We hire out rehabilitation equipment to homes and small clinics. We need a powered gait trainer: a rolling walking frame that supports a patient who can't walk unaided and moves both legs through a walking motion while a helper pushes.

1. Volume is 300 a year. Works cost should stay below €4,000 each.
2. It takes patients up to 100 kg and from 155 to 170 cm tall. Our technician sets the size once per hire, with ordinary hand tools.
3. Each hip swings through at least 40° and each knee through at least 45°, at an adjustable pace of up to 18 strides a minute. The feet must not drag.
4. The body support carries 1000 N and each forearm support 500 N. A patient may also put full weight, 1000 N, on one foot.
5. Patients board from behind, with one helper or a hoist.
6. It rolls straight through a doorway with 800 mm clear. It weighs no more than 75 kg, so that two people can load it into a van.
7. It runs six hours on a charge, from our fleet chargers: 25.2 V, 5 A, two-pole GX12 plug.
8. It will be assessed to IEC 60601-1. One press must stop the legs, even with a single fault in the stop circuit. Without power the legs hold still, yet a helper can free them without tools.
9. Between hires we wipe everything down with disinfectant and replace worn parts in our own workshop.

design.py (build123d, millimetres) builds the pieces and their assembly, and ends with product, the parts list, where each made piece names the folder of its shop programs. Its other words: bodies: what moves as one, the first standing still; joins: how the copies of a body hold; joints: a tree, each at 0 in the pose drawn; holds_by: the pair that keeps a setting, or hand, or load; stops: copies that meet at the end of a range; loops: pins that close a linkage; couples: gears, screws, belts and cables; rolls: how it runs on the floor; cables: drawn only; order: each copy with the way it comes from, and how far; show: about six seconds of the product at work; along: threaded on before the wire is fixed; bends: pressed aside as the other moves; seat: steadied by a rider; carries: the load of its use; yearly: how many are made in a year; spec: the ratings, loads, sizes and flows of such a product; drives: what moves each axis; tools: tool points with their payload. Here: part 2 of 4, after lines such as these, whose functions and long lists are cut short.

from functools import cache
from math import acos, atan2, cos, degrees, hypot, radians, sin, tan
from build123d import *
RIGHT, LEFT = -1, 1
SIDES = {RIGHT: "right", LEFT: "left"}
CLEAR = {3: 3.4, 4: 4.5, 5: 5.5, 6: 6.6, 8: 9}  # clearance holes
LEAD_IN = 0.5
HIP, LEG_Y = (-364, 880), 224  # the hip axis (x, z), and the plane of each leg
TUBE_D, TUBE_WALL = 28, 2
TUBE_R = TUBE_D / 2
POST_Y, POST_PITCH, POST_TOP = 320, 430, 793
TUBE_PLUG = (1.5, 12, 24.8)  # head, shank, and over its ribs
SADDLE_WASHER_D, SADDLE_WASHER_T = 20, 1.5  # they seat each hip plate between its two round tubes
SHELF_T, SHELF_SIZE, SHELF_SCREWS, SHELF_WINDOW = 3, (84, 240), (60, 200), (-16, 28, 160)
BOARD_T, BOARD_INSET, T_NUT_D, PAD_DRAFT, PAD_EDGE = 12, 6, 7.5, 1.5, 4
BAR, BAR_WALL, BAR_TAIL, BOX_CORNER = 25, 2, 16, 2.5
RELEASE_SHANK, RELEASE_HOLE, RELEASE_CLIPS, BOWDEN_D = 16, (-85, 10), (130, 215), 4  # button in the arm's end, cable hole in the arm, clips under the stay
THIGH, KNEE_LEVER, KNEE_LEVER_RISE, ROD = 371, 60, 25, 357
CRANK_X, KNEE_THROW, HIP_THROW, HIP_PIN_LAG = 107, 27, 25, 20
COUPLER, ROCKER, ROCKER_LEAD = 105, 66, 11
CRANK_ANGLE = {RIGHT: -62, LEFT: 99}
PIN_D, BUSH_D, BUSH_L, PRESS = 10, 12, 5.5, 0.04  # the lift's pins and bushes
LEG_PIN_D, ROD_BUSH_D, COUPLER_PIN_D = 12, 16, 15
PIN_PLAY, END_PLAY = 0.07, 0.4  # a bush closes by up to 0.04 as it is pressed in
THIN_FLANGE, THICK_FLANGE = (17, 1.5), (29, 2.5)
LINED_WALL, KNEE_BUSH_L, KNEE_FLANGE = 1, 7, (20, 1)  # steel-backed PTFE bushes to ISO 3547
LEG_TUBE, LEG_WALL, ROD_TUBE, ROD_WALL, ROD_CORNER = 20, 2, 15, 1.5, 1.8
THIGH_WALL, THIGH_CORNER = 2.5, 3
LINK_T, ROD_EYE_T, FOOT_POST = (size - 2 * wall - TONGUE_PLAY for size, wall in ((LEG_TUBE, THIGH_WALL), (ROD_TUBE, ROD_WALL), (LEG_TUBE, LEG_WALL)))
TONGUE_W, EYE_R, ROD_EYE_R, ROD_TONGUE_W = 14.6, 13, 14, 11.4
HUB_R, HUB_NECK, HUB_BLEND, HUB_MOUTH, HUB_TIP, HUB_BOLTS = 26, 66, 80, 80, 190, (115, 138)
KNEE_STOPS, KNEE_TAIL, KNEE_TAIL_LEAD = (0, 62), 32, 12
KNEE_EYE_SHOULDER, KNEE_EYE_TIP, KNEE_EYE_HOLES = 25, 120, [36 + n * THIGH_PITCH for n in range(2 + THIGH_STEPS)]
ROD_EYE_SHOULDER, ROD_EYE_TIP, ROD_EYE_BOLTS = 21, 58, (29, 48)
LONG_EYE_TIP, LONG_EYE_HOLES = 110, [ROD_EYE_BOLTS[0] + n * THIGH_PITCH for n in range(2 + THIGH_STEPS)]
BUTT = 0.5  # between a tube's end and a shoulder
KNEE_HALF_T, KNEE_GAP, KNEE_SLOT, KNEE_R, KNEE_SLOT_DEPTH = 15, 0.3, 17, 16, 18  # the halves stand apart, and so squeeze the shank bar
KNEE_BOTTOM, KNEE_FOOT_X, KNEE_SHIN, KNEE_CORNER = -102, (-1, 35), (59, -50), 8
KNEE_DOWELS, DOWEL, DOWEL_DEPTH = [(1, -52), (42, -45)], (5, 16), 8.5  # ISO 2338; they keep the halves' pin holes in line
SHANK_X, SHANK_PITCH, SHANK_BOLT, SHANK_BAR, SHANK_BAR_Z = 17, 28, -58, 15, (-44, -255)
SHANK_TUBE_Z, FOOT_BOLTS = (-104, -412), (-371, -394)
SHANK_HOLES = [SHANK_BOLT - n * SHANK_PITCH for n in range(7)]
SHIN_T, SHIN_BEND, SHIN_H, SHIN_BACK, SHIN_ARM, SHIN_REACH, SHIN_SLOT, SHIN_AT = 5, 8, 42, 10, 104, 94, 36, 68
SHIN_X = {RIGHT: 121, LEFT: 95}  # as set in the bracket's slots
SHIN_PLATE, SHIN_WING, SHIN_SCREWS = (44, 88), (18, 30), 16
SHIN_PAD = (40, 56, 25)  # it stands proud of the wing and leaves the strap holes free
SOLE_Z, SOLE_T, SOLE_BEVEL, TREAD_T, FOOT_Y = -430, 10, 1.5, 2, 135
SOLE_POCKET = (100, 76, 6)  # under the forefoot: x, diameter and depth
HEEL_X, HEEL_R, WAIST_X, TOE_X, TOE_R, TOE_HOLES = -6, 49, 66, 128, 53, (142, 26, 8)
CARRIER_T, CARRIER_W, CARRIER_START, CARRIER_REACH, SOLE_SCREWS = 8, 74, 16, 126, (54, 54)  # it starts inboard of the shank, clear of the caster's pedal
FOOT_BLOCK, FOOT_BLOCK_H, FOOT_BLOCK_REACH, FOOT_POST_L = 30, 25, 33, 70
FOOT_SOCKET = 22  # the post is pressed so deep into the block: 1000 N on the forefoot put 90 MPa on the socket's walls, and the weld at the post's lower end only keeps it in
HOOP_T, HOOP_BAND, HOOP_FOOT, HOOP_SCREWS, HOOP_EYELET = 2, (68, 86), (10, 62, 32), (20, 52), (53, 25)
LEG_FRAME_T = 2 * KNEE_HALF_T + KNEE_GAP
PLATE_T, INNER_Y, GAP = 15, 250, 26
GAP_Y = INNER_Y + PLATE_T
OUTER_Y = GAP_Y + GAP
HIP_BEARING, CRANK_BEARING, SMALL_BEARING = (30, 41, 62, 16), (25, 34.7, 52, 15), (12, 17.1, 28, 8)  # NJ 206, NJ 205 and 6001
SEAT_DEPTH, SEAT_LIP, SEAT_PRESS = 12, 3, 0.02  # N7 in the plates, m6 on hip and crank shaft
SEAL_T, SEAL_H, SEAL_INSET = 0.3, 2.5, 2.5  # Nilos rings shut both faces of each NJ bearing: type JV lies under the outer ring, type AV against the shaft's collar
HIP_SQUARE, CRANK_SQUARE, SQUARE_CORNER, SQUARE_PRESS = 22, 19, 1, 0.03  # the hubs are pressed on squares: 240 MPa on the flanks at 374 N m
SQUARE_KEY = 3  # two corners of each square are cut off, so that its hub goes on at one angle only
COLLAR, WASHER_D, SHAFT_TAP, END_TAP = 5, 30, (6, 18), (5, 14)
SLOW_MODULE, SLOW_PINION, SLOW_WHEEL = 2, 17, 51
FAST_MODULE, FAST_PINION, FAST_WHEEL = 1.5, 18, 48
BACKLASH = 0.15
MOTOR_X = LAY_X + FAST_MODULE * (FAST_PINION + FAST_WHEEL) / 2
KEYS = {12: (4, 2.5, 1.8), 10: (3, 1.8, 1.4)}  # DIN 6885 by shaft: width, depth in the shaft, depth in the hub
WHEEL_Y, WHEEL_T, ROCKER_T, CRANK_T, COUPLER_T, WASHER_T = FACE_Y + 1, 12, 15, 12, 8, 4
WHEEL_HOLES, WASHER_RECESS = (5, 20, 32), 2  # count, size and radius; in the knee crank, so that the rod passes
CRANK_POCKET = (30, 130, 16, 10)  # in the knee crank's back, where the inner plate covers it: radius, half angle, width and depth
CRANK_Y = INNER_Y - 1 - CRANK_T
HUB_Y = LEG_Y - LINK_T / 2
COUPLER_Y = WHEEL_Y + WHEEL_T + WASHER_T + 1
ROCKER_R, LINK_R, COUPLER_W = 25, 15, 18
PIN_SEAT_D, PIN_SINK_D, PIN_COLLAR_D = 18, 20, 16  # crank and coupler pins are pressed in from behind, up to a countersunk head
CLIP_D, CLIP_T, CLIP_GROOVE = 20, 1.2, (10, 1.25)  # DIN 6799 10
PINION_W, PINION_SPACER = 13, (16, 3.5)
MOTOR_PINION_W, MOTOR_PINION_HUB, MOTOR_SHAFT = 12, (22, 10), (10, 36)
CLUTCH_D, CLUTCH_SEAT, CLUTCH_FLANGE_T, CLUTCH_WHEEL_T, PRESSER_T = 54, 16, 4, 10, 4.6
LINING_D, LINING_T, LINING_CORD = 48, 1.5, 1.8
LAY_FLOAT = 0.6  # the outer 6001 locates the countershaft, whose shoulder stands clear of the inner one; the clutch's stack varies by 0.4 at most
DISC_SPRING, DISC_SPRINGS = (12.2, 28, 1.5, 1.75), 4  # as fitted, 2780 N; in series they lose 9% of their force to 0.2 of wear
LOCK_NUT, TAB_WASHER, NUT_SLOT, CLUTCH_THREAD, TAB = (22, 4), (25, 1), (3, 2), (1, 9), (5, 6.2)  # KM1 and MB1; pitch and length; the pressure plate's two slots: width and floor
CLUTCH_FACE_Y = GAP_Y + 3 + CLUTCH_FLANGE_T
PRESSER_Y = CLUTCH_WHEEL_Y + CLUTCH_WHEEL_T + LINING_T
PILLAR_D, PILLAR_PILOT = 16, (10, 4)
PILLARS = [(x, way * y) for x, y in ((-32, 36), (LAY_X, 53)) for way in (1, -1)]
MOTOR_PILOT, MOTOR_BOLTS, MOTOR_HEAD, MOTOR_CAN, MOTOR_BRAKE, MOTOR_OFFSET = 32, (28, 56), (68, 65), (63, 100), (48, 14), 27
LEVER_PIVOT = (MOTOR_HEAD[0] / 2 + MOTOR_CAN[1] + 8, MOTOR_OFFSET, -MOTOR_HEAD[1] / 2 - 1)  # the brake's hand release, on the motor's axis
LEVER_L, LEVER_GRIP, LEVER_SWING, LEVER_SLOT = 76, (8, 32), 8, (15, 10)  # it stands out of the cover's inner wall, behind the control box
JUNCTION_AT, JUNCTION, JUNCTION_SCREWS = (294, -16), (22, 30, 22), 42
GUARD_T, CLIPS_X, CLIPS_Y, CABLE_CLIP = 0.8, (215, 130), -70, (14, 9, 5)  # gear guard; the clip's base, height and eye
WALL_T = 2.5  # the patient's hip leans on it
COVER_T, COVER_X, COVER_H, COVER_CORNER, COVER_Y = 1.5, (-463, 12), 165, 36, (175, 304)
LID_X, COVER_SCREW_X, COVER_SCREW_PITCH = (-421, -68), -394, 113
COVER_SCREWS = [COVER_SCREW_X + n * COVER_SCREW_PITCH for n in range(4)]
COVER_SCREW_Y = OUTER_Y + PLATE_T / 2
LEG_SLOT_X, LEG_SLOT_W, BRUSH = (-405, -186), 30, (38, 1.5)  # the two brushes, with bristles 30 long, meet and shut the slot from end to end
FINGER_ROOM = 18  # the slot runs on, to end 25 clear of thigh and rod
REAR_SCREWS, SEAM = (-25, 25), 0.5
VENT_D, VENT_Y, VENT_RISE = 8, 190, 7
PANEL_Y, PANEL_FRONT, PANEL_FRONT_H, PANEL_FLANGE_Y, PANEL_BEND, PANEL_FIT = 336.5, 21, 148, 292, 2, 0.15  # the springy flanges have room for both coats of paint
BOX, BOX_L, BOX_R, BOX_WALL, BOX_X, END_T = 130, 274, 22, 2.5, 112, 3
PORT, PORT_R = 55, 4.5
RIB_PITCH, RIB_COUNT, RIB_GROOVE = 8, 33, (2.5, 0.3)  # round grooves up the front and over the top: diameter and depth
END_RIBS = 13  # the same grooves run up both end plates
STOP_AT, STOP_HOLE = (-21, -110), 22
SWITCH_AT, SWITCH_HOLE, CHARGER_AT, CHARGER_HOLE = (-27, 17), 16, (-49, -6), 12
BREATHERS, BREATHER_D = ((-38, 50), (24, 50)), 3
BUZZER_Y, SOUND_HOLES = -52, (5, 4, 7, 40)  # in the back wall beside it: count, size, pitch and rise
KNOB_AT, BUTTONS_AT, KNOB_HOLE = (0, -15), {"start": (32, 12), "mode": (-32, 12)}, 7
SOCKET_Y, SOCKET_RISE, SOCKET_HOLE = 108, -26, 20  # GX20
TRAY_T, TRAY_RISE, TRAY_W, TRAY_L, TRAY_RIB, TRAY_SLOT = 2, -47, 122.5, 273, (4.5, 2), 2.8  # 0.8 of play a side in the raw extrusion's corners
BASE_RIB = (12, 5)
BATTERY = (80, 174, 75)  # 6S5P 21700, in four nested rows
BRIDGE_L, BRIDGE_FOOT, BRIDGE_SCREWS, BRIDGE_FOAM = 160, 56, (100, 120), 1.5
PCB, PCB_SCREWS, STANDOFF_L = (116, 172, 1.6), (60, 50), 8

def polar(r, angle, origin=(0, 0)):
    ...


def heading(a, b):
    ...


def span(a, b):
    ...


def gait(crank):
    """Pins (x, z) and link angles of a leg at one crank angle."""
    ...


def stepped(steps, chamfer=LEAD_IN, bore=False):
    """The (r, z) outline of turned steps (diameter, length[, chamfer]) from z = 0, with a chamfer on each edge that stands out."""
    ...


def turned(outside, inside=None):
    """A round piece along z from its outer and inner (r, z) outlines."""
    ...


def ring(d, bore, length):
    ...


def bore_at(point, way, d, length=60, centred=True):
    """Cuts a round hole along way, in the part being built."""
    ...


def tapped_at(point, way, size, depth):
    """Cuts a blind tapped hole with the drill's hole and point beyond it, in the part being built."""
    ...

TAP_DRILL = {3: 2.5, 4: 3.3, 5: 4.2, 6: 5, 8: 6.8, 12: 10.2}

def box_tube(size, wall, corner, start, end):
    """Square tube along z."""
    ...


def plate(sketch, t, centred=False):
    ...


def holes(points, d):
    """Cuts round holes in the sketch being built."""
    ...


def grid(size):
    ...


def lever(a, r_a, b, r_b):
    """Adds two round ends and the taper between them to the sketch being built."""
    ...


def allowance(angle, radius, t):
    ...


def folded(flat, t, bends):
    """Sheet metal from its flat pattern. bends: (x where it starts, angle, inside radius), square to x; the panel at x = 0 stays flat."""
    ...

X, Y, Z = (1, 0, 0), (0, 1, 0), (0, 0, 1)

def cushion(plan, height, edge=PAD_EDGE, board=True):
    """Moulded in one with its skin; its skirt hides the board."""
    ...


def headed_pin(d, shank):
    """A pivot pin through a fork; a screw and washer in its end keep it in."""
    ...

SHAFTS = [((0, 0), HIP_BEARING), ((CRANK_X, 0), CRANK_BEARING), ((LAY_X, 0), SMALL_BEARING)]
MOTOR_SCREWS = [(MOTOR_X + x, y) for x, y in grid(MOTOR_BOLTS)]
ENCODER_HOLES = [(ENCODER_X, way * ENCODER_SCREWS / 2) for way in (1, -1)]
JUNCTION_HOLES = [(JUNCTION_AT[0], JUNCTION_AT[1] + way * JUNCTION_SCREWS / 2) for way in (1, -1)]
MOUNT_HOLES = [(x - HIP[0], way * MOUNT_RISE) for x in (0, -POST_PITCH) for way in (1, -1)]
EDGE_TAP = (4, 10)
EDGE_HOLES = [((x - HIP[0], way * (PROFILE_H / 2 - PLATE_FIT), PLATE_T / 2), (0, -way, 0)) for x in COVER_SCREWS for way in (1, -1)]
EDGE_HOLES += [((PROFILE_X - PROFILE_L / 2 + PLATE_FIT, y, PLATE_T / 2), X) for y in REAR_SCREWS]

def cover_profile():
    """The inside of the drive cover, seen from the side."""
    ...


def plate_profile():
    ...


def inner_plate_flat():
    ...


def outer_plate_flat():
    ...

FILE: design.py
def gear_guard_flat():
    """Lines the outer plate, and keeps fingers out of its windows; the motor's screws come out through it."""
    with BuildSketch() as flat:
        add(plate_profile())
        offset(amount=-2)
        for centre, bearing in SHAFTS:
            holes([centre], bearing[2] + 2)
        holes(PILLARS, PILLAR_D + 2)
        holes(MOTOR_SCREWS, 11)
        with Locations(JUNCTION_AT):
            RectangleRounded(JUNCTION[0] + 3, JUNCTION_SCREWS + 13, 2, mode=Mode.SUBTRACT)
    return flat.sketch


def make_gear_guard():
    return plate(gear_guard_flat(), GUARD_T)


def seat(point, way, d, depth):
    """Cuts a flat-bottomed seat with a lead-in, in the part being built."""
    with Locations(Plane(point, z_dir=way)):
        add(turned([(d / 2 + LEAD_IN, 0), (d / 2, LEAD_IN), (d / 2, depth)]), mode=Mode.SUBTRACT)


def make_inner_plate():
    down = (0, 0, -1)
    with BuildPart() as chassis:
        extrude(inner_plate_flat(), amount=PLATE_T)
        for centre, bearing in SHAFTS:
            seat((*centre, PLATE_T), down, bearing[2] - SEAT_PRESS, SEAT_DEPTH)
        bore_at((MOTOR_X, 0, 0), Z, MOTOR_PILOT)
        for centre in PILLARS:
            seat((*centre, PLATE_T), down, PILLAR_PILOT[0], PILLAR_PILOT[1] + LEAD_IN)
            bore_at((*centre, 0), Z, 6)
        for centres, d in ((MOTOR_SCREWS, CLEAR[6]), (ENCODER_HOLES, 3)):
            for centre in centres:
                bore_at((*centre, 0), Z, d)
    return chassis.part


def make_outer_plate():
    with BuildPart() as chassis:
        extrude(outer_plate_flat(), amount=PLATE_T)
        for centre, bearing in SHAFTS:
            seat((*centre, 0), Z, bearing[2] - SEAT_PRESS, SEAT_DEPTH)
        for centre in PILLARS:
            seat((*centre, 0), Z, PILLAR_PILOT[0], PILLAR_PILOT[1] + LEAD_IN)
        for centres, d in ((PILLARS, CLEAR[6]), (MOUNT_HOLES, 8), (JUNCTION_HOLES, 4)):
            for centre in centres:
                bore_at((*centre, 0), Z, d)
        for point, way in EDGE_HOLES:
            tapped_at(point, way, *EDGE_TAP)
    return chassis.part


PILOT = (PILLAR_PILOT[0] - 0.03, PILLAR_PILOT[1])
PILLAR = stepped([PILOT, (PILLAR_D, GAP), PILOT], 0.3)
PINION_KEY, MOTOR_KEY = 12, 16  # lengths


def make_pillar():
    return turned(PILLAR, stepped([(CLEAR[6], GAP + 2 * PILOT[1])], 0))


def keyseat(d, end, way, length, width=None, floor=None, side=1):
    """Cuts a keyseat along z on the +x or the -x side, open at the shaft's end, in the part being built."""
    width, floor = width or KEYS[d][0], floor or d / 2 - KEYS[d][1]
    with BuildSketch(Plane((side * floor, 0, end), x_dir=(0, 0, way), z_dir=(side, 0, 0))) as slot:
        SlotCenterToCenter(2 * length, width)
    extrude(slot.sketch, amount=d / 4, mode=Mode.SUBTRACT)


def shaft_steps(bearing, start, end):
    """A collar between the two bearings; the shaft stops short of the faces that its end washers press on."""
    d, width = bearing[0], bearing[3] + 2 * SEAL_T
    inner, outer = GAP_Y - SEAT_DEPTH + width, OUTER_Y + SEAT_DEPTH - width
    return [(d + SEAT_PRESS, inner - start - LEAD_IN), (d + COLLAR, outer - inner), (d + SEAT_PRESS, end - LEAD_IN - outer)]


HIP_SHAFT = shaft_steps(HIP_BEARING, HUB_Y, WHEEL_Y + ROCKER_T), HIP_SQUARE, (LINK_T - LEAD_IN, ROCKER_T - LEAD_IN)
CRANK_SHAFT = shaft_steps(CRANK_BEARING, CRANK_Y + WASHER_RECESS, WHEEL_Y + WHEEL_T), CRANK_SQUARE, (CRANK_T - WASHER_RECESS - LEAD_IN, WHEEL_T - LEAD_IN)


def main_shaft(steps, square, lengths):
    outline, across = stepped(steps), square + SQUARE_PRESS
    flats = [(turn, across / 2) for turn in range(0, 360, 90)] + [(turn, (across - SQUARE_KEY) * cos(radians(turn))) for turn in (45, -45)]
    with BuildPart() as shaft:
        add(turned(outline))
        for end, way, length in zip((0, outline[-1][1]), (1, -1), lengths):
            tapped_at((0, 0, end), (0, 0, way), *SHAFT_TAP)
            for turn, half in flats:
                with BuildSketch(Plane.XZ.rotated((0, 0, turn))):
                    Polygon(*[(x, end + way * z) for x, z in ((half - LEAD_IN, 0), (square, 0), (square, length), (half, length), (half, LEAD_IN))][::way], align=None)
                extrude(amount=square, both=True, mode=Mode.SUBTRACT)
    return shaft.part


def make_hip_shaft():
    return main_shaft(*HIP_SHAFT)


def make_crank_shaft():
    return main_shaft(*CRANK_SHAFT)


def keyed_square(across, key=SQUARE_KEY, corner=0):
    with BuildSketch(mode=Mode.PRIVATE) as section:
        Rectangle(across, across)
        chamfer(section.vertices().group_by(Axis.X)[-1], key)
        if corner:
            fillet(section.vertices().group_by(Axis.X)[0], corner)
    return section.sketch


def hub_square(across):
    """It grips on its four flats, and clears the shaft's corners."""
    return keyed_square(across, SQUARE_KEY - 0.2, SQUARE_CORNER)


def square_bore(square):
    """Cuts a hub's broached square, in the sketch being built."""
    add(hub_square(square), mode=Mode.SUBTRACT)


LAY_Y, LAY_D = GAP_Y - SEAT_DEPTH, SMALL_BEARING[0]
LAY_SEAT_Y, LAY_OUTER_Y = PRESSER_Y + PRESSER_T - 1, OUTER_Y + SEAT_DEPTH - SMALL_BEARING[3]
PINION_Y = OUTER_Y + SEAT_DEPTH + PINION_SPACER[1]
SPRINGS_Y = PINION_Y + PINION_W
TAB_WASHER_Y = SPRINGS_Y + DISC_SPRINGS * DISC_SPRING[3]
LAY_END_Y = round(TAB_WASHER_Y + TAB_WASHER[1] + LOCK_NUT[1] + 2)
LAY_STEPS = [(LAY_D, SMALL_BEARING[3] + LAY_FLOAT), (CLUTCH_SEAT, CLUTCH_FACE_Y - CLUTCH_FLANGE_T - LAY_Y - SMALL_BEARING[3] - LAY_FLOAT), (CLUTCH_D, CLUTCH_FLANGE_T),
             (CLUTCH_SEAT - 0.06, LAY_SEAT_Y - CLUTCH_FACE_Y, 0.3), (LAY_D, LAY_END_Y - LAY_SEAT_Y)]
KEYSEAT_L = LAY_END_Y - PINION_Y - LEAD_IN  # it takes the tab washer's tongue too
CLUTCH_SPACER = stepped([(22, 2), (PINION_SPACER[0], LAY_OUTER_Y - PRESSER_Y - PRESSER_T - 2)], 0.3)


def make_countershaft():
    with BuildPart() as shaft:
        add(turned(stepped(LAY_STEPS)))
        keyseat(LAY_D, LAY_END_Y - LAY_Y, -1, KEYSEAT_L)
        for side in (1, -1):
            keyseat(CLUTCH_SEAT, LAY_SEAT_Y - LAY_Y, -1, LAY_SEAT_Y - PRESSER_Y, *TAB, side)
    return shaft.part


def make_clutch_spacer():
    return turned(CLUTCH_SPACER, stepped([(LAY_D + 0.2, CLUTCH_SPACER[-1][1])], 0))


SINK_D = {5: 11.2, 6: 13.44}  # ISO 10642
END_WASHER = stepped([(WASHER_D, WASHER_T)], 0.3)


def make_end_washer():
    return turned(END_WASHER, [(CLEAR[6] / 2, 0), (CLEAR[6] / 2, WASHER_T - (SINK_D[6] - CLEAR[6]) / 2), (SINK_D[6] / 2, WASHER_T)])


def spur_teeth(module, teeth):
    """Involute teeth of 20 degrees, the first on +x."""
    pitch = module * teeth / 2
    base, tip, root = pitch * cos(radians(20)), pitch + module, pitch - 1.25 * module
    involute = lambda r: degrees(tan(acos(base / r)) - acos(base / r))
    half = lambda r: 90 / teeth - degrees(BACKLASH / 2 / pitch) + involute(pitch) - involute(max(r, base))
    low = max(base, root)
    radii = [low + (tip - low) * (n / 4) ** 1.5 for n in range(5)]
    with BuildLine() as tooth:
        for way in (1, -1):
            Spline(*[polar(r, way * half(r)) for r in radii])
            if low > root:
                Line(polar(root, way * half(root)), polar(low, way * half(low)))
        RadiusArc(polar(tip, half(tip)), polar(tip, -half(tip)), tip)
        RadiusArc(polar(root, 360 / teeth - half(root)), polar(root, half(root)), root)
    return Face(Wire([edge.rotate(Axis.Z, n * 360 / teeth) for n in range(teeth) for edge in tooth.edges()]))


def gear(module, teeth, width, bore, hub=None, keyed=True):
    outline = spur_teeth(module, teeth)
    with BuildPart() as wheel:
        extrude(Pos(0, 0, hub[1] if hub else 0) * outline, amount=width, dir=Z)
        if hub:
            Cylinder(hub[0] / 2, hub[1], align=(Align.CENTER, Align.CENTER, Align.MIN))
        length = width + (hub[1] if hub else 0)
        add(turned(stepped([(bore, length)], 0.3, bore=True)), mode=Mode.SUBTRACT)
        if keyed:
            with BuildSketch() as keyway:
                Rectangle(bore / 2 + KEYS[bore][2], KEYS[bore][0], align=(Align.MIN, Align.CENTER))
            extrude(keyway.sketch, amount=length, mode=Mode.SUBTRACT)
    return wheel.part


WHEEL_PIN = polar(HIP_THROW, 180 - HIP_PIN_LAG)
WHEEL_WINDOWS = [polar(WHEEL_HOLES[2], 180 - HIP_PIN_LAG + 360 * n / (WHEEL_HOLES[0] + 1)) for n in range(1, WHEEL_HOLES[0] + 1)]
ROCKER_PIN, KNEE_PIN = polar(ROCKER, 180 + ROCKER_LEAD), (-KNEE_THROW, 0)


def pin_seat(centre, t, faces):
    """Cuts a pin's seat through the part being built, countersunk in each of faces; a piece that is turned over for the other leg has two."""
    bore_at((*centre, 0), Z, PIN_SEAT_D, 2 * t)
    for z in faces:
        with Locations(Plane((*centre, z), z_dir=(0, 0, -1 if z else 1))):
            Cone(PIN_SINK_D / 2, PIN_SEAT_D / 2, (PIN_SINK_D - PIN_SEAT_D) / 2, align=(Align.CENTER, Align.CENTER, Align.MIN), mode=Mode.SUBTRACT)


def crank_wheel_blank(d):
    with BuildSketch() as flat:
        Circle(d / 2)
        holes(WHEEL_WINDOWS, WHEEL_HOLES[1])
    return flat.sketch


def make_crank_wheel():
    with BuildPart() as wheel:
        with BuildSketch():
            add(spur_teeth(SLOW_MODULE, SLOW_WHEEL))
            square_bore(CRANK_SQUARE)
            holes(WHEEL_WINDOWS, WHEEL_HOLES[1])
        extrude(amount=WHEEL_T, dir=Z)
        pin_seat(WHEEL_PIN, WHEEL_T, (0, WHEEL_T))
    return wheel.part


def make_drive_pinion():
    return gear(SLOW_MODULE, SLOW_PINION, PINION_W, LAY_D)


def make_pinion_spacer():
    return turned(stepped([PINION_SPACER], 0.3), stepped([(LAY_D + 0.2, PINION_SPACER[1])], 0))


def make_clutch_wheel():
    return gear(FAST_MODULE, FAST_WHEEL, CLUTCH_WHEEL_T, CLUTCH_SEAT, keyed=False)


def make_motor_pinion():
    with BuildPart() as pinion:
        add(gear(FAST_MODULE, FAST_PINION, MOTOR_PINION_W, MOTOR_SHAFT[0], MOTOR_PINION_HUB))
        bore_at((0, 0, MOTOR_PINION_HUB[1] / 2), (-1, 0, 0), 4, MOTOR_PINION_HUB[0], centred=False)
    return pinion.part


def pressure_plate_flat():
    with BuildSketch() as flat:
        Circle(CLUTCH_D / 2)
        Circle(CLUTCH_SEAT / 2 + 0.15, mode=Mode.SUBTRACT)
        with PolarLocations(TAB[1] + 0.2, 2):
            Rectangle(4, TAB[0] - 0.3, align=(Align.MIN, Align.CENTER))
    return flat.sketch


def make_pressure_plate():
    return plate(pressure_plate_flat(), PRESSER_T)


def arm_flat(hub, pin):
    with BuildSketch() as flat:
        lever((0, 0), hub, pin, LINK_R)
    return flat.sketch


def make_rocker():
    with BuildPart() as arm:
        with BuildSketch():
            add(arm_flat(ROCKER_R, ROCKER_PIN))
            square_bore(HIP_SQUARE)
        extrude(amount=ROCKER_T)
        pin_seat(ROCKER_PIN, ROCKER_T, (0, ROCKER_T))
    return arm.part


def knee_crank_flat():
    with BuildSketch() as flat:
        Circle(KNEE_THROW + LINK_R)
    return flat.sketch


def make_knee_crank():
    """A full disc with a smooth face and rim: no edge of it crosses the inner plate's, and it stays 39 clear of the cover."""
    radius, angle, width, depth = CRANK_POCKET
    with BuildPart() as disc:
        with BuildSketch():
            add(knee_crank_flat())
            square_bore(CRANK_SQUARE)
        extrude(amount=CRANK_T)
        bore_at((0, 0, CRANK_T), Z, WASHER_D + 1, 2 * WASHER_RECESS)
        pin_seat(KNEE_PIN, CRANK_T, (0,))
        with BuildSketch():
            SlotArc(Edge.make_three_point_arc(polar(radius, -angle), (radius, 0), polar(radius, angle)), width)
        extrude(amount=depth, dir=Z, mode=Mode.SUBTRACT)
    return disc.part


def coupler_flat():
    with BuildSketch() as flat:
        Rectangle(COUPLER, COUPLER_W, align=(Align.MIN, Align.CENTER))
        with Locations((0, 0), (COUPLER, 0)):
            Circle(LINK_R)
        fillet(flat.vertices().filter_by(lambda v: abs(abs(v.Y) - COUPLER_W / 2) < 0.01), 10)
    return flat.sketch


def drilled(flat, t, bores):
    """A laser-cut link, centred on z = 0, with (centres, diameter) drilled through it."""
    with BuildPart() as link:
        with BuildSketch():
            add(flat)
            for centres, d in bores:
                holes(centres, d)
        extrude(amount=t / 2, both=True)
    return link.part


COUPLER_BORE, KNEE_BORE = (d + 2 * LINED_WALL for d in (COUPLER_PIN_D, LEG_PIN_D))


def make_coupler():
    return drilled(coupler_flat(), COUPLER_T, [([(0, 0), (COUPLER, 0)], COUPLER_BORE)])


def clipped_pin(seat_l, d, journal_l):
    """The outline of a pin from its countersunk head to the groove for its E-clip."""
    r, head, land = (PIN_SEAT_D + PRESS) / 2, PIN_SINK_D / 2 - 0.2, 0.2
    shank = stepped([(2 * r, seat_l), (d - PIN_PLAY, journal_l + END_PLAY, 0), (*CLIP_GROOVE, 0), (d - PIN_PLAY, 2, 0)])
    return [(head, 0), (head, land), (r, land + head - r), *shank[2:-1], (shank[-1][0], shank[-1][1] - 0.3), (shank[-1][0] - 0.3, shank[-1][1])]


CLIP_GAP = END_PLAY - 0.08  # from an eye's face to the E-clip in its groove
ROD_EYE_W = ROD_EYE_T + 2 * THICK_FLANGE[1]
COUPLER_PIN = clipped_pin(COUPLER_Y - 0.1 - WHEEL_Y, COUPLER_PIN_D, COUPLER_T)
CRANK_PIN = clipped_pin(CRANK_Y + CRANK_T - LEG_Y - ROD_EYE_W / 2 - 0.1, LEG_PIN_D, ROD_EYE_W)


def make_coupler_pin():
    return turned(COUPLER_PIN)


def make_crank_pin():
    return turned(CRANK_PIN)


def bush_outlines(bore, d, flange):
    return stepped([flange, (d + PRESS, BUSH_L)], 0.3), stepped([(bore, flange[1] + BUSH_L)], 0.3, bore=True)


PIVOT_BUSH, ROD_BUSH = (PIN_D, BUSH_D, THIN_FLANGE), (LEG_PIN_D, ROD_BUSH_D, THICK_FLANGE)


def make_pivot_bush():
    return turned(*bush_outlines(*PIVOT_BUSH))


def make_rod_bush():
    return turned(*bush_outlines(*ROD_BUSH))


# ================================================================ legs; the pieces below the knee have their origin on the knee's axis

def tongue_flat(r, neck, shoulder, width, tip):
    """An eye at the origin, with a tongue along -x that goes into a tube."""
    with BuildSketch() as flat:
        Polygon((0, -neck / 2), (0, neck / 2), (-shoulder, neck / 2), (-shoulder, width / 2), (1.5 - tip, width / 2), (-tip, width / 2 - 1.5),
                (-tip, 1.5 - width / 2), (1.5 - tip, -width / 2), (-shoulder, -width / 2), (-shoulder, -neck / 2), align=None)
        Circle(r)
        fillet(flat.vertices().filter_by(lambda v: abs(abs(v.Y) - neck / 2) < 0.01 and v.X > -r), r / 2)
    return flat.sketch


def hip_hub_flat():
    """The hub runs out into its tongue without a shoulder; the tongue is hardened, and bonded into the thigh tube with epoxy."""
    neck = (-HUB_NECK, TONGUE_W / 2)
    touch = polar(HUB_R, heading((0, 0), neck) - degrees(acos(HUB_R / hypot(*neck))))
    half = [touch, neck, (1.5 - HUB_TIP, TONGUE_W / 2), (-HUB_TIP, TONGUE_W / 2 - 1.5)]
    with BuildSketch() as flat:
        Polygon(*half, *[(x, -y) for x, y in half[::-1]], align=None)
        fillet(flat.vertices().filter_by(lambda v: abs(v.X + HUB_NECK) < 0.01), HUB_BLEND)
        Circle(HUB_R)
    return flat.sketch


def knee_eye_flat():
    with BuildSketch() as flat:
        add(tongue_flat(EYE_R, LEG_TUBE, KNEE_EYE_SHOULDER, TONGUE_W, KNEE_EYE_TIP))
        with Locations(polar(KNEE_TAIL / 2, KNEE_TAIL_LEAD)):
            SlotCenterToCenter(KNEE_TAIL, TONGUE_W, rotation=KNEE_TAIL_LEAD)
        fillet(flat.vertices().filter_by(lambda v: v.X > EYE_R / 2 and abs(v.Y) > 1 and abs(hypot(v.X, v.Y) - EYE_R) < 0.01), EYE_R / 2)
    return flat.sketch


def rod_eye_flat(tip):
    return tongue_flat(ROD_EYE_R, ROD_TUBE, ROD_EYE_SHOULDER, ROD_TONGUE_W, tip)


behind = lambda distances: [(-d, 0) for d in distances]


def make_hip_hub():
    with BuildPart() as hub:
        with BuildSketch():
            add(hip_hub_flat())
            square_bore(HIP_SQUARE)
            holes(behind(HUB_BOLTS), CLEAR[5])
        extrude(amount=LINK_T / 2, both=True)
    return hub.part


def make_knee_eye():
    return drilled(knee_eye_flat(), LINK_T, [([(0, 0)], KNEE_BORE), (behind(KNEE_EYE_HOLES), CLEAR[5])])


def make_rod_eye():
    return drilled(rod_eye_flat(ROD_EYE_TIP), ROD_EYE_T, [([(0, 0)], ROD_BUSH_D), (behind(ROD_EYE_BOLTS), CLEAR[4])])


def make_long_rod_eye():
    return drilled(rod_eye_flat(LONG_EYE_TIP), ROD_EYE_T, [([(0, 0)], ROD_BUSH_D), (behind(LONG_EYE_HOLES), CLEAR[4])])


THIGH_TUBE_Z = (HUB_MOUTH, THIGH - KNEE_EYE_SHOULDER - BUTT)
THIGH_BOLTS = [*HUB_BOLTS, *(THIGH - d for d in KNEE_EYE_HOLES[:2])]
ROD_TUBE_Z = (ROD_EYE_SHOULDER + BUTT, ROD - ROD_EYE_SHOULDER - BUTT)
ROD_BOLTS = [*ROD_EYE_BOLTS, *(ROD - d for d in LONG_EYE_HOLES[:2])]


def make_thigh_tube():
    with BuildPart() as tube:
        add(box_tube(LEG_TUBE, THIGH_WALL, THIGH_CORNER, *THIGH_TUBE_Z))
        for z in THIGH_BOLTS:
            bore_at((0, 0, z), Y, CLEAR[5])
    return tube.part


def make_rod_tube():
    with BuildPart() as tube:
        add(box_tube(ROD_TUBE, ROD_WALL, ROD_CORNER, *ROD_TUBE_Z))
        for z in ROD_BOLTS:
            bore_at((0, 0, z), Y, CLEAR[4])
    return tube.part


KNEE_PINS = [(0, 0), polar(KNEE_LEVER, KNEE_LEVER_RISE)]
KNEE_BOLTS = [(SHANK_X, z) for z in SHANK_HOLES[:2]]

CHANNEL_W, CHANNEL_DEPTH, STEP_DEPTH = SHANK_BAR + 0.1, (SHANK_BAR - KNEE_GAP) / 2, (KNEE_SLOT - KNEE_GAP) / 2
TAIL_ENDS = [polar(KNEE_TAIL + 1, KNEE_TAIL_LEAD - 90 + bend) for bend in KNEE_STOPS]  # the centres of the pocket's two far corners
CHANNEL_TOP = 5 - KNEE_TAIL  # it runs out into the pocket


def knee_outline():
    knee, pin = KNEE_PINS
    heel, top = (KNEE_FOOT_X[0], KNEE_BOTTOM), KNEE_LEVER_RISE + 90
    touch = lambda centre, corner, way: polar(KNEE_R, heading(centre, corner) + way * degrees(acos(KNEE_R / span(centre, corner))), centre)
    with BuildSketch() as outline:
        Polygon(touch(knee, heel, -1), heel, (KNEE_FOOT_X[1], KNEE_BOTTOM), KNEE_SHIN, touch(pin, KNEE_SHIN, 1), polar(KNEE_R, top, pin), polar(KNEE_R, top, knee), align=None)
        fillet(outline.vertices().filter_by(lambda v: v.Y < KNEE_SHIN[1] + 1), KNEE_CORNER)
        with Locations(*KNEE_PINS):
            Circle(KNEE_R)
    return outline.sketch


def tail_pocket():
    """What the knee eye's tail sweeps from stop to stop."""
    with BuildSketch() as pocket:
        with BuildLine():
            Polyline(TAIL_ENDS[1], (0, 0), TAIL_ENDS[0])
            RadiusArc(*TAIL_ENDS, -hypot(*TAIL_ENDS[0]))
        make_face()
        offset(amount=TONGUE_W / 2)
    return pocket.sketch


def eye_bays():
    """A round bay for each eye, with x along the line of the pins; the land between them keeps fingers out of the pocket."""
    with BuildSketch() as bays:
        rectangle(-KNEE_LEVER, 2 * KNEE_LEVER, 0, KNEE_LEVER)
        with Locations((-KNEE_LEVER / 2, 0), (1.5 * KNEE_LEVER, 0)):
            SlotCenterToCenter(KNEE_LEVER, 2 * KNEE_SLOT_DEPTH)
    return bays.sketch


def knee_half(way):
    """Half of the knee block, parted at z = 0: bays for the two eyes, the pocket with the stops, and a channel that clamps the shank bar."""
    with BuildPart() as half:
        with BuildSketch():
            add(knee_outline())
            holes(KNEE_PINS, LEG_PIN_D)
            holes(KNEE_BOLTS, CLEAR[6])
        extrude(amount=way * KNEE_HALF_T, dir=Z)
        for room in (Rot(0, 0, KNEE_LEVER_RISE) * eye_bays(), tail_pocket()):
            extrude(room, amount=way * STEP_DEPTH, dir=Z, mode=Mode.SUBTRACT)
        with Locations((SHANK_X, CHANNEL_TOP)):
            Box(CHANNEL_W, -2 * KNEE_BOTTOM, 2 * CHANNEL_DEPTH, align=(Align.CENTER, Align.MAX, Align.CENTER), mode=Mode.SUBTRACT)
        r, drill = DOWEL[0] / 2, DOWEL[0] / 2 - 0.1
        with Locations(*[Plane((*centre, 0), z_dir=(0, 0, way)) for centre in KNEE_DOWELS]):
            add(turned([(r, 0), (r, DOWEL_DEPTH), (drill, DOWEL_DEPTH), (drill, DOWEL_DEPTH + 1), (0.01, DOWEL_DEPTH + 1 + drill * tan(radians(31)))]), mode=Mode.SUBTRACT)
        for centre in KNEE_PINS:
            seat((*centre, way * KNEE_HALF_T), (0, 0, -way), LEG_PIN_D, 1)
    return half.part


def make_knee_half_right():
    return knee_half(1)


def make_knee_half_left():
    return knee_half(-1)


KNEE_PIN_L = LEG_FRAME_T - 0.2  # the washer clamps the fork


def make_knee_pin():
    return headed_pin(LEG_PIN_D, KNEE_PIN_L)


def square_bar(size, start, end, bores):
    """Bright bar along z, with (z, diameter) drilled along y."""
    with BuildPart() as bar:
        with BuildSketch(Plane.XY.offset(start)):
            Rectangle(size, size)
        extrude(amount=end - start)
        for z, d in bores:
            bore_at((0, 0, z), Y, d)
    return bar.part


def make_shank_bar():
    return square_bar(SHANK_BAR, *SHANK_BAR_Z[::-1], [(z, CLEAR[6] if n < 2 else 5) for n, z in enumerate(SHANK_HOLES)])


def make_shank_tube():
    with BuildPart() as tube:
        add(box_tube(LEG_TUBE, LEG_WALL, BOX_CORNER, *SHANK_TUBE_Z[::-1]))
        for z in SHANK_HOLES[2:]:
            bore_at((0, 0, z), Y, CLEAR[5], centred=False)
        for z in FOOT_BOLTS:
            bore_at((0, 0, z), Y, CLEAR[5])
    return tube.part


CARRIER_Z = SOLE_Z - SOLE_T
FOOT_POST_Z = (CARRIER_Z + FOOT_BLOCK_H - FOOT_SOCKET, CARRIER_Z + FOOT_BLOCK_H + FOOT_POST_L)
SHANK_Y = LEG_Y - (LEG_TUBE - 2 * LEG_WALL - SHANK_BAR) / 2  # the screws draw the tube's outer wall onto the bar
SOLE_HOLES = [(SHANK_X + x, y) for x, y in grid(SOLE_SCREWS)]
STRAP_HOLES = [(TOE_HOLES[0], s * TOE_HOLES[1]) for s in SIDES]
HOOP_HOLES = [((x, s * HEEL_R, SOLE_T / 2), (0, -s, 0)) for x in HOOP_SCREWS for s in SIDES]


def make_foot_post():
    return square_bar(FOOT_POST, *FOOT_POST_Z, [(z, CLEAR[5]) for z in FOOT_BOLTS])


def foot_block_flat():
    """Origin under the shank; +y runs in toward the sole."""
    with BuildSketch() as flat:
        Rectangle(FOOT_BLOCK, FOOT_BLOCK_REACH, align=(Align.CENTER, Align.MIN))
        fillet(flat.vertices().group_by(Axis.Y)[-1], 3)
        Circle(FOOT_BLOCK / 2)
    return flat.sketch


def make_foot_block():
    with BuildPart() as block:
        with BuildSketch():
            add(foot_block_flat())
            Rectangle(FOOT_POST - SQUARE_PRESS, FOOT_POST - SQUARE_PRESS, mode=Mode.SUBTRACT)
        extrude(amount=FOOT_BLOCK_H)
        with Locations((0, 0, FOOT_BLOCK_H)):
            CounterSinkHole(FOOT_POST / 2 - LEAD_IN, FOOT_POST / 2 + 2 * LEAD_IN, counter_sink_angle=90)
    return block.part


def foot_carrier_flat():
    """Origin under the shank; +y runs in under the sole."""
    with BuildSketch() as flat:
        half = [(FOOT_BLOCK / 2 - 3, CARRIER_START), (FOOT_BLOCK / 2 + 10, FOOT_BLOCK_REACH), (CARRIER_W / 2, FOOT_BLOCK_REACH + 20), (CARRIER_W / 2, CARRIER_REACH)]
        Polygon(*half, *[(-x, y) for x, y in half[::-1]], align=None)
        fillet(flat.vertices(), 6)
        with Locations((0, SHANK_Y - FOOT_Y)):
            RectangleRounded(SOLE_SCREWS[0] - 18, SOLE_SCREWS[1] - 4, 8, mode=Mode.SUBTRACT)
    return flat.sketch


CARRIER_HOLES = [(x, SHANK_Y - FOOT_Y + y) for x, y in grid(SOLE_SCREWS)]


def make_foot_carrier():
    return drilled(foot_carrier_flat(), CARRIER_T, [(CARRIER_HOLES, 5)])


def sole_outline():
    with BuildSketch() as outline:
        with Locations(((HEEL_X + WAIST_X) / 2, 0)):
            SlotCenterToCenter(WAIST_X - HEEL_X, 2 * HEEL_R)
        lever((WAIST_X + 4, 0), HEEL_R - 1, (TOE_X, 0), TOE_R)
    return outline.sketch


def footplate_flat():
    with BuildSketch() as flat:
        add(sole_outline())
        holes(STRAP_HOLES, TOE_HOLES[2])
    return flat.sketch


def make_footplate():
    with BuildPart() as sole:
        extrude(footplate_flat(), amount=SOLE_T)
        chamfer(sole.faces().sort_by(Axis.Z)[0].outer_wire().edges(), SOLE_BEVEL)
        bore_at((SOLE_POCKET[0], 0, 0), Z, *SOLE_POCKET[1:], centred=False)
        with Locations(*[(*centre, SOLE_T) for centre in SOLE_HOLES]):
            CounterSinkHole(CLEAR[5] / 2, SINK_D[5] / 2, counter_sink_angle=90)
        for point, way in HOOP_HOLES:
            tapped_at(point, way, *EDGE_TAP)
    return sole.part


def tread_flat():
    with BuildSketch() as flat:
        add(sole_outline())
        offset(amount=-1.5)
        holes(SOLE_HOLES, 12)
        holes(STRAP_HOLES, TOE_HOLES[2])
    return flat.sketch


def make_tread():
    return plate(tread_flat(), TREAD_T)


HOOP_BENDS = [(HOOP_FOOT[1] - HEEL_X, 180, HEEL_R)]


def heel_hoop_flat():
    """From the toe of one foot of the hoop, round the heel, to the other; y rises from the sole's underside."""
    leg, (low, high), (heel, toe, front) = HOOP_BENDS[0][0], HOOP_BAND, HOOP_FOOT
    length, foot = 2 * leg + allowance(180, HEEL_R, HOOP_T), toe - heel
    with BuildSketch() as flat:
        Polygon((0, 0), (length, 0), (length, front), (length - leg + 12, high), (leg - 12, high), (0, front), align=None)
        fillet(flat.vertices().filter_by(lambda v: v.Y > 1), 20)
        with Locations((length / 2, 0)):
            RectangleRounded(length - 2 * foot, 2 * low, low - SOLE_T, mode=Mode.SUBTRACT)
        holes([(at, SOLE_T / 2) for x in HOOP_SCREWS for at in (toe - x, length - toe + x)], CLEAR[4])
        holes([(at, HOOP_EYELET[1]) for at in (toe - HOOP_EYELET[0], length - toe + HOOP_EYELET[0])], 5)  # for an instep strap
    return flat.sketch


def make_heel_hoop():
    """Drawn with square edges; all of them are rounded to 0.8 before painting."""
    return folded(heel_hoop_flat(), HOOP_T, HOOP_BENDS)


SHIN_BRACKET_BENDS = [(SHIN_ARM - SHIN_T - SHIN_BEND, 90, SHIN_BEND)]
SHIN_TAPS = [(way * SHIN_SCREWS / 2, 0) for way in (1, -1)]


def shin_bracket_flat():
    """Origin between the rear ends of the two slots; the end beyond the bend runs in across the shin."""
    across, travel = SHIN_BRACKET_BENDS[0][0] + allowance(90, SHIN_BEND, SHIN_T) - SHIN_T - SHIN_BEND, SHIN_X[RIGHT] - SHIN_X[LEFT]
    with BuildSketch() as flat:
        with Locations(((across + SHIN_REACH - SHIN_BACK) / 2, 0)):
            RectangleRounded(across + SHIN_REACH + SHIN_BACK, SHIN_H, 4)
        with Locations(*[(travel / 2, way * SHANK_PITCH / 2) for way in (1, -1)]):
            SlotCenterToCenter(travel, CLEAR[6], mode=Mode.SUBTRACT)
        with Locations((across + SHIN_AT, 0)):
            SlotOverall(SHIN_SLOT, CLEAR[5], mode=Mode.SUBTRACT)
    return flat.sketch


def make_shin_bracket():
    return folded(shin_bracket_flat(), SHIN_T, SHIN_BRACKET_BENDS)


def shin_plate_bends(s):
    return [(s * SHIN_PLATE[0] / 2, 90, SHIN_T)]


def shin_plate_flat(s, tap=5):
    """Its wing lies against the inner side of the shin."""
    (width, height), (reach, wing) = SHIN_PLATE, SHIN_WING
    length = width / 2 + allowance(90, SHIN_T, SHIN_T) + reach
    with BuildSketch() as flat:
        RectangleRounded(width - 2, height, 4)
        with Locations((s * (length - 10) / 2, (height - wing) / 2)):
            RectangleRounded(length + 10, wing, 4)
        holes(grid((20, height - 22)), 5)  # for a calf strap
        if tap:
            holes(SHIN_TAPS, tap)
    return flat.sketch


def make_shin_plate_right():
    return folded(shin_plate_flat(RIGHT), SHIN_T, shin_plate_bends(RIGHT))


def make_shin_plate_left():
    return folded(shin_plate_flat(LEFT), SHIN_T, shin_plate_bends(LEFT))


def make_shin_pad():
    with BuildSketch() as plan:
        RectangleRounded(*SHIN_PAD[:2], 8)
    return cushion(plan.sketch, SHIN_PAD[2], board=False)


# ================================================================ drive covers

BAND_R, BAND_SIDE = COVER_CORNER - COVER_T, COVER_H - 2 * COVER_CORNER
BAND_TURN, BAND_HALF = allowance(90, BAND_R, COVER_T), (COVER_X[1] - COVER_X[0]) / 2 - COVER_CORNER
BAND_X = sum(COVER_X) / 2
BAND_BENDS = [(way * start, 90, BAND_R) for way in (1, -1) for start in (BAND_HALF, BAND_HALF + BAND_TURN + BAND_SIDE)]
SLOT_Y = (LEG_Y - LEG_SLOT_W / 2, LEG_Y + LEG_SLOT_W / 2)


def rectangle(x0, x1, y0, y1, mode=Mode.ADD):
    with Locations(((x0 + x1) / 2, (y0 + y1) / 2)):
        Rectangle(abs(x1 - x0), abs(y1 - y0), mode=mode)


def cover_band_flat(s):
    """Origin in the middle of the bottom at the inner edge. It wraps both ends; at the rear it reaches out behind the post."""
    level = lambda y: s * (y - COVER_Y[0])
    end, top = BAND_HALF + BAND_TURN + BAND_SIDE / 2, 2 * (BAND_HALF + BAND_TURN) + BAND_SIDE
    wing = BAND_SIDE / 2 + BAND_TURN * 0.6
    with BuildSketch() as flat:
        rectangle(-top - (LID_X[0] - SEAM - BAND_X), top - (LID_X[1] + SEAM - BAND_X), 0, level(COVER_Y[1]))
        rectangle(-end - wing, -end + wing, 0, level(PANEL_Y - SEAM))
        rectangle(LEG_SLOT_X[0] - BAND_X, LEG_SLOT_X[1] - BAND_X, level(SLOT_Y[0]), level(PANEL_Y), Mode.SUBTRACT)
        rectangle(LEG_SLOT_X[0] - FINGER_ROOM - BAND_X, LEG_SLOT_X[1] + FINGER_ROOM - BAND_X, *map(level, SLOT_Y), Mode.SUBTRACT)
        along = [x - BAND_X for x in COVER_SCREWS[2:]] + [top - (COVER_SCREWS[-1] - BAND_X)] + [-end + z for z in REAR_SCREWS]
        holes([(x, level(COVER_SCREW_Y)) for x in along], CLEAR[4])
        holes([(end + VENT_RISE, level(VENT_Y))], VENT_D)
    return flat.sketch


def make_cover_band_right():
    return folded(cover_band_flat(RIGHT), COVER_T, BAND_BENDS)


def make_cover_band_left():
    return folded(cover_band_flat(LEFT), COVER_T, BAND_BENDS)


def cover_wall_flat():
    with BuildSketch() as flat:
        add(cover_profile())
        holes([JUNCTION_AT], 16.2)  # M16 gland
        with Locations((MOTOR_X + LEVER_PIVOT[0] - (LEVER_SLOT[0] - LEVER_SLOT[1]) / 2, MOTOR_OFFSET)):
            SlotOverall(*LEVER_SLOT, mode=Mode.SUBTRACT)
    return flat.sketch


def make_cover_wall():
    return plate(cover_wall_flat(), WALL_T)


def screwed_sheet(x0, x1, y0):
    """A flat cover from y0 out to the chassis plate; origin on the line of its screws."""
    with BuildSketch() as flat:
        rectangle(x0 - COVER_SCREW_X, x1 - COVER_SCREW_X, y0 - COVER_SCREW_Y, COVER_Y[1] - COVER_SCREW_Y)
        holes([(x - COVER_SCREW_X, 0) for x in COVER_SCREWS if x0 < x < x1], CLEAR[4])
    return flat.sketch


def lid_flat():
    return screwed_sheet(*LID_X, COVER_Y[0])


def slot_plate_flat():
    return screwed_sheet(LEG_SLOT_X[0] + SEAM, LEG_SLOT_X[1] - SEAM, SLOT_Y[1])


def make_cover_lid():
    return plate(lid_flat(), COVER_T)


def make_slot_plate():
    return plate(slot_plate_flat(), COVER_T)


PANEL_BENDS = [(way * (COVER_H / 2 + PANEL_FIT - PANEL_BEND), -90, PANEL_BEND) for way in (1, -1)]


def side_panel_flat():
    """x is the height from the hip, y runs forward from the front post; the flanges reach in between the posts."""
    bend = PANEL_BENDS[0][0]
    at_level = lambda y: bend + allowance(90, PANEL_BEND, COVER_T) + PANEL_Y - PANEL_BEND - y
    back, front = -POST_PITCH + TUBE_R + 2, -TUBE_R - 2
    with BuildSketch() as flat:
        rectangle(1 - bend, bend - 1, COVER_X[0], front)
        fillet(flat.vertices().group_by(Axis.Y)[0], COVER_CORNER - 2)
        with Locations((0, front)):
            RectangleRounded(PANEL_FRONT_H, 2 * (PANEL_FRONT - front), 3)
        with Locations((0, (back + front) / 2)):
            RectangleRounded(2 * at_level(PANEL_FLANGE_Y), front - back, 4)
        holes([(way * at_level(COVER_SCREW_Y), x) for way in (1, -1) for x in COVER_SCREWS], CLEAR[4])
    return flat.sketch


def make_side_panel():
    return folded(side_panel_flat(), COVER_T, PANEL_BENDS)


# ================================================================ control box; the body's z runs toward the patient's right

PORTS = grid((2 * PORT, 2 * PORT))
PORT_TAP = (4, 10)
RIB_Z, END_RIB_X = ([(n - (count - 1) / 2) * RIB_PITCH for n in range(count)] for count in (RIB_COUNT, END_RIBS))
PCB_HOLES = [(i * PCB_SCREWS[0] / 2, j * PCB_SCREWS[1]) for i in (-1, 1) for j in (-1, 0, 1)]


def box_section():
    inside = BOX / 2 - BOX_WALL
    with BuildSketch() as section:
        RectangleRounded(BOX, BOX, BOX_R)
        RectangleRounded(2 * inside, 2 * inside, BOX_R - BOX_WALL, mode=Mode.SUBTRACT)
        with Locations(*PORTS):
            Circle(PORT_R)
        holes(PORTS, TAP_DRILL[4])
        for way in (1, -1):
            rectangle(way * SHELF_SCREWS[0] / 2 - BASE_RIB[0] / 2, way * SHELF_SCREWS[0] / 2 + BASE_RIB[0] / 2, -inside - 1, BASE_RIB[1] - BOX / 2 + BOX_WALL)
            for level in (TRAY_RISE - TRAY_RIB[1], TRAY_RISE + TRAY_SLOT):
                rectangle(way * (inside - TRAY_RIB[0]), way * (inside + 1), level, level + TRAY_RIB[1])
    return section.sketch


BOX_HOLES = [((STOP_AT[0], BOX / 2, -STOP_AT[1]), (0, -1, 0), STOP_HOLE + 0.5), *[((-BOX / 2, SOCKET_RISE, s * SOCKET_Y), X, SOCKET_HOLE + 0.25) for s in SIDES]]
GRILLE = [(-BOX / 2, SOUND_HOLES[3], (n - SOUND_HOLES[0] // 2) * SOUND_HOLES[2] - BUZZER_Y) for n in range(SOUND_HOLES[0])]
BASE_HOLES = [((x, -BOX / 2, z), Y) for x, z in grid(SHELF_SCREWS)]


RIB_LEVEL, RIB_BEND, RIB_RUN = (BOX + RIB_GROOVE[0]) / 2 - RIB_GROOVE[1], BOX_R + RIB_GROOVE[0] / 2 - RIB_GROOVE[1], BOX / 2 - BOX_R + 9  # the grooves' centre line


def rib_groove():
    with BuildPart() as groove:
        with BuildLine() as centre:
            FilletPolyline((RIB_LEVEL, -RIB_RUN), (RIB_LEVEL, RIB_LEVEL), (-RIB_RUN, RIB_LEVEL), radius=RIB_BEND)
        with BuildSketch(Plane((RIB_LEVEL, -RIB_RUN, 0), x_dir=Z, z_dir=Y)):
            Circle(RIB_GROOVE[0] / 2)
        sweep(path=centre.wire())
    return groove.part


def make_control_box():
    groove = rib_groove()
    with BuildPart() as body:
        extrude(box_section(), amount=BOX_L / 2, both=True)
        with Locations(*[(0, 0, z) for z in RIB_Z]):
            add(groove, mode=Mode.SUBTRACT)
        for point, way, d in BOX_HOLES:
            bore_at(point, way, d, 8)
        for point in GRILLE:
            bore_at(point, X, SOUND_HOLES[1], 8)
        for point, way in BASE_HOLES:
            bore_at(point, way, 5, 20)
        for centre in PORTS:
            for end in (1, -1):
                bore_at((*centre, end * BOX_L / 2), Z, PORT_TAP[0], 2 * PORT_TAP[1])
    return body.part


def end_plate_flat(s):
    with BuildSketch() as flat:
        RectangleRounded(BOX, BOX, BOX_R)
        holes(PORTS, CLEAR[4])
        if s == RIGHT:
            holes([SWITCH_AT], SWITCH_HOLE + 0.2)
            holes([CHARGER_AT], CHARGER_HOLE + 0.2)
            holes(BREATHERS, BREATHER_D)
        else:
            holes(BUTTONS_AT.values(), SWITCH_HOLE + 0.2)
            holes([KNOB_AT], KNOB_HOLE + 0.2)
    return flat.sketch


def end_plate(s):
    d, depth = RIB_GROOVE
    with BuildPart() as end:
        extrude(end_plate_flat(s), amount=END_T / 2, both=True)
        for x in END_RIB_X:
            bore_at((x, 0, s * (depth - (END_T + d) / 2)), Y, d, BOX + d)
    return end.part


def make_end_plate_right():
    return end_plate(RIGHT)


def make_end_plate_left():
    return end_plate(LEFT)


def tray_flat():
    with BuildSketch() as flat:
        RectangleRounded(TRAY_W, TRAY_L, 3)
        holes(grid(BRIDGE_SCREWS), 5.4)  # M4 clinch nuts
    return flat.sketch


def make_tray():
    return plate(tray_flat(), TRAY_T)


BRIDGE_TOP = BATTERY[0] / 2 + BRIDGE_FOAM - TRAY_T
BRIDGE_KNEE = BRIDGE_TOP + allowance(90, TRAY_T, TRAY_T) + BATTERY[2] + BRIDGE_FOAM - 3 * TRAY_T
BRIDGE_BENDS = [(way * start, angle, TRAY_T) for start, angle in ((BRIDGE_KNEE, 90), (BRIDGE_TOP, -90)) for way in (1, -1)]


def bridge_flat():
    """A hat section that clamps the battery and carries the board."""
    on_foot = lambda x: BRIDGE_KNEE + allowance(90, TRAY_T, TRAY_T) + x - BRIDGE_TOP - 3 * TRAY_T
    with BuildSketch() as flat:
        RectangleRounded(2 * on_foot(BRIDGE_FOOT), BRIDGE_L, 3)
        holes(grid((2 * on_foot(BRIDGE_SCREWS[0] / 2), BRIDGE_SCREWS[1])), CLEAR[4])
        holes(PCB_HOLES, 4.2)  # M3 clinch standoffs
    return flat.sketch


def make_battery_bridge():
    return folded(bridge_flat(), TRAY_T, BRIDGE_BENDS)


def make_controller_board():
    with BuildPart() as board:
        with BuildSketch():
            Rectangle(*PCB[:2])
            holes(PCB_HOLES, 3.2)
        extrude(amount=PCB[2])
    return board.part


# ================================================================ bought parts

UP = (Align.CENTER, Align.CENTER, Align.MIN)
DOWN = (Align.CENTER, Align.CENTER, Align.MAX)
BUTTON_HEAD = {3: (5.7, 1.65, 2), 4: (7.6, 2.2, 2.5), 5: (9.5, 2.75, 3), 6: (10.5, 3.3, 4), 8: (14, 4.4, 5)}  # ISO 7380: head, height, key
CAP_HEAD = {3: (5.5, 2.5), 6: (10, 5), 8: (13, 6)}  # ISO 4762: head, key
LOCK_NUTS = {4: (7, 3.2, 5), 5: (8, 4.7, 6.2), 6: (10, 5.2, 7), 8: (13, 6.8, 9.2)}  # ISO 10511: across flats, hexagon, height


def hexagon(across, z, height, mode=Mode.ADD):
    with BuildSketch(Plane.XY.offset(z)) as section:
        RegularPolygon(across / 2, 6, major_radius=False)
    extrude(section.sketch, amount=height, mode=mode)


def screw(size, length, head, key):
    """head: its (r, z) outline from the shank upward."""
    with BuildPart() as piece:
        add(turned([(0.4 * size, -length), (size / 2, 0.1 * size - length), *head]))
        hexagon(key, head[-1][1], -0.35 * size, Mode.SUBTRACT)
    return piece.part


def make_button_screw(size, length):
    d, h, key = BUTTON_HEAD[size]
    return screw(size, length, [(size / 2, 0), (d / 2, 0), (d / 2, 0.15 * h), (0.42 * d, 0.6 * h), (0.62 * key, h)], key)


def make_cap_screw(size, length):
    d, key = CAP_HEAD[size]
    return screw(size, length, [(size / 2, 0), (d / 2, 0), (d / 2, size)], key)


def make_countersunk_screw(size, length):
    return screw(size, length, [(size / 2, (size - SINK_D[size]) / 2), (SINK_D[size] / 2, 0)], size - 2)


def make_set_screw(size, length):
    return screw(size, length, [(size / 2, 0)], size / 2)


def make_lock_nut(size):
    across, hexagonal, height = LOCK_NUTS[size]
    with BuildPart() as nut:
        hexagon(across, 0, hexagonal)
        Cylinder(0.46 * across, height, align=UP)
        Hole(size / 2)
    return nut.part


def make_panel_nut(size, across, height):
    with BuildPart() as nut:
        hexagon(across, 0, height)
        Hole(size / 2)
    return nut.part


def make_clip():
    with BuildPart() as clip:
        add(ring(CLIP_D, CLIP_GROOVE[0], CLIP_T))
        Box(CLIP_D, 8.4, CLIP_T, align=(Align.MIN, Align.CENTER, Align.MIN), mode=Mode.SUBTRACT)
    return clip.part


def make_dowel():
    return turned(stepped([DOWEL]))


def make_knee_bush():
    return turned(stepped([KNEE_FLANGE, (KNEE_BORE + PRESS, KNEE_BUSH_L - KNEE_FLANGE[1])], 0), stepped([(LEG_PIN_D, KNEE_BUSH_L)], 0))


def make_key(shaft, length):
    with BuildPart() as key:
        with Locations((shaft / 2 - KEYS[shaft][1], 0)):
            Box(KEYS[shaft][0], KEYS[shaft][0], length, align=(Align.MIN, Align.CENTER, Align.MIN))
    return key.part


def make_bearing_ring(bearing, outer):
    bore, inner, outside, width = bearing
    return ring(outside, inner + 0.6, width) if outer else ring(inner, bore, width)


def make_sealing_ring(bearing, outer):
    """Clamped flat against one ring of the bearing, whose face is z = 0; it arches over the rollers, and its lip runs on the other ring."""
    bore, outside = bearing[0] / 2, bearing[2] / 2
    flat, lip, way = (outside, bore + SEAL_INSET, -1) if outer else (bore, outside - SEAL_INSET, 1)
    foot, crown = lip - way * 2 * SEAL_H, lip - way * SEAL_H
    return turned([(flat, SEAL_T), (foot, SEAL_T), (crown, SEAL_H), (lip, SEAL_H), (lip, 0.05)],
                  [(flat, 0), (foot + way * 0.1, 0), (crown + way * 0.1, SEAL_H - SEAL_T), (lip - way * SEAL_T, SEAL_H - SEAL_T), (lip - way * SEAL_T, 0.05)])


def make_lining_seal():
    with BuildPart() as seal:
        Torus((LINING_D + LINING_CORD) / 2, LINING_CORD / 2)
    return seal.part


BRUSH_Z = HIP[1] - (COVER_H + BRUSH[1]) / 2


def make_brush_strip(s):
    """The bristles' tips lie on y = 0; thigh and rod push them aside where they pass."""
    pose = gait(CRANK_ANGLE[s])
    with BuildPart() as strip:
        with BuildSketch():
            rectangle(LEG_SLOT_X[0] - FINGER_ROOM, LEG_SLOT_X[1] + FINGER_ROOM, 0.1, BRUSH[0])
            for top, foot, size in ((HIP, pose["knee"], LEG_TUBE), (pose["crank_pin"], pose["rod_pin"], ROD_TUBE)):
                lean = radians(heading(top, foot) + 90)
                with Locations((top[0] + (top[1] - BRUSH_Z) * tan(lean), 0)):
                    Rectangle(size / cos(lean) + BRUSH[1], size, mode=Mode.SUBTRACT)
        extrude(amount=BRUSH[1] / 2, both=True)
    return strip.part


def make_t_nut():
    return turned([(9, -1), (9, 0), (T_NUT_D / 2, 0), (T_NUT_D / 2, 9)], [(3, -1), (3, 9)])


def make_tube_plug():
    head, shank, ribs = TUBE_PLUG
    return turned([(TUBE_R - 1, -head), (TUBE_R, 0), (ribs / 2, 0), (ribs / 2, shank - 2), (ribs / 2 - 1.5, shank)])


def make_saddle_washer():
    with BuildPart() as washer:
        add(ring(SADDLE_WASHER_D, CLEAR[6], TUBE_R))
        bore_at((0, 0, SADDLE_WASHER_T + TUBE_R), X, TUBE_D)
    return washer.part


def make_cable_clip():
    base, height, eye = CABLE_CLIP
    with BuildPart() as clip:
        Box(base, base, 1.5, align=UP)
        Box(6, 8, height, align=UP)
        bore_at((0, 0, eye), X, BOWDEN_D + 0.4)
    return clip.part


def make_clinch_nut():
    return turned([(2.7, -0.9), (2.7, 0), (3.95, 0), (3.95, 2)], [(2, -0.9), (2, 2)])


def make_disc_spring():
    bore, d, t, height = DISC_SPRING
    return turned([(d / 2, height - t), (d / 2, height)], [(bore / 2, 0), (bore / 2, t)])


def make_clutch_nut():
    with BuildPart() as nut:
        add(ring(LOCK_NUT[0], LAY_D, LOCK_NUT[1]))
        with PolarLocations(LOCK_NUT[0] / 2, 4):
            Box(2 * NUT_SLOT[1], NUT_SLOT[0], LOCK_NUT[1], align=UP, mode=Mode.SUBTRACT)
    return nut.part


def make_tab_washer():
    """Its tongue lies in the keyseat, and one tab is bent into the nut."""
    (d, t), width = TAB_WASHER, NUT_SLOT[0] - 0.2
    with BuildPart() as washer:
        add(ring(d, LAY_D + 0.1, t))
        with Locations((LAY_D / 2 - 0.5, 0)):
            Box(2, width, t, align=UP)
        with Locations((1 - LOCK_NUT[0] / 2, 0)):
            Box(t, width, LOCK_NUT[1], align=UP)
    return washer.part
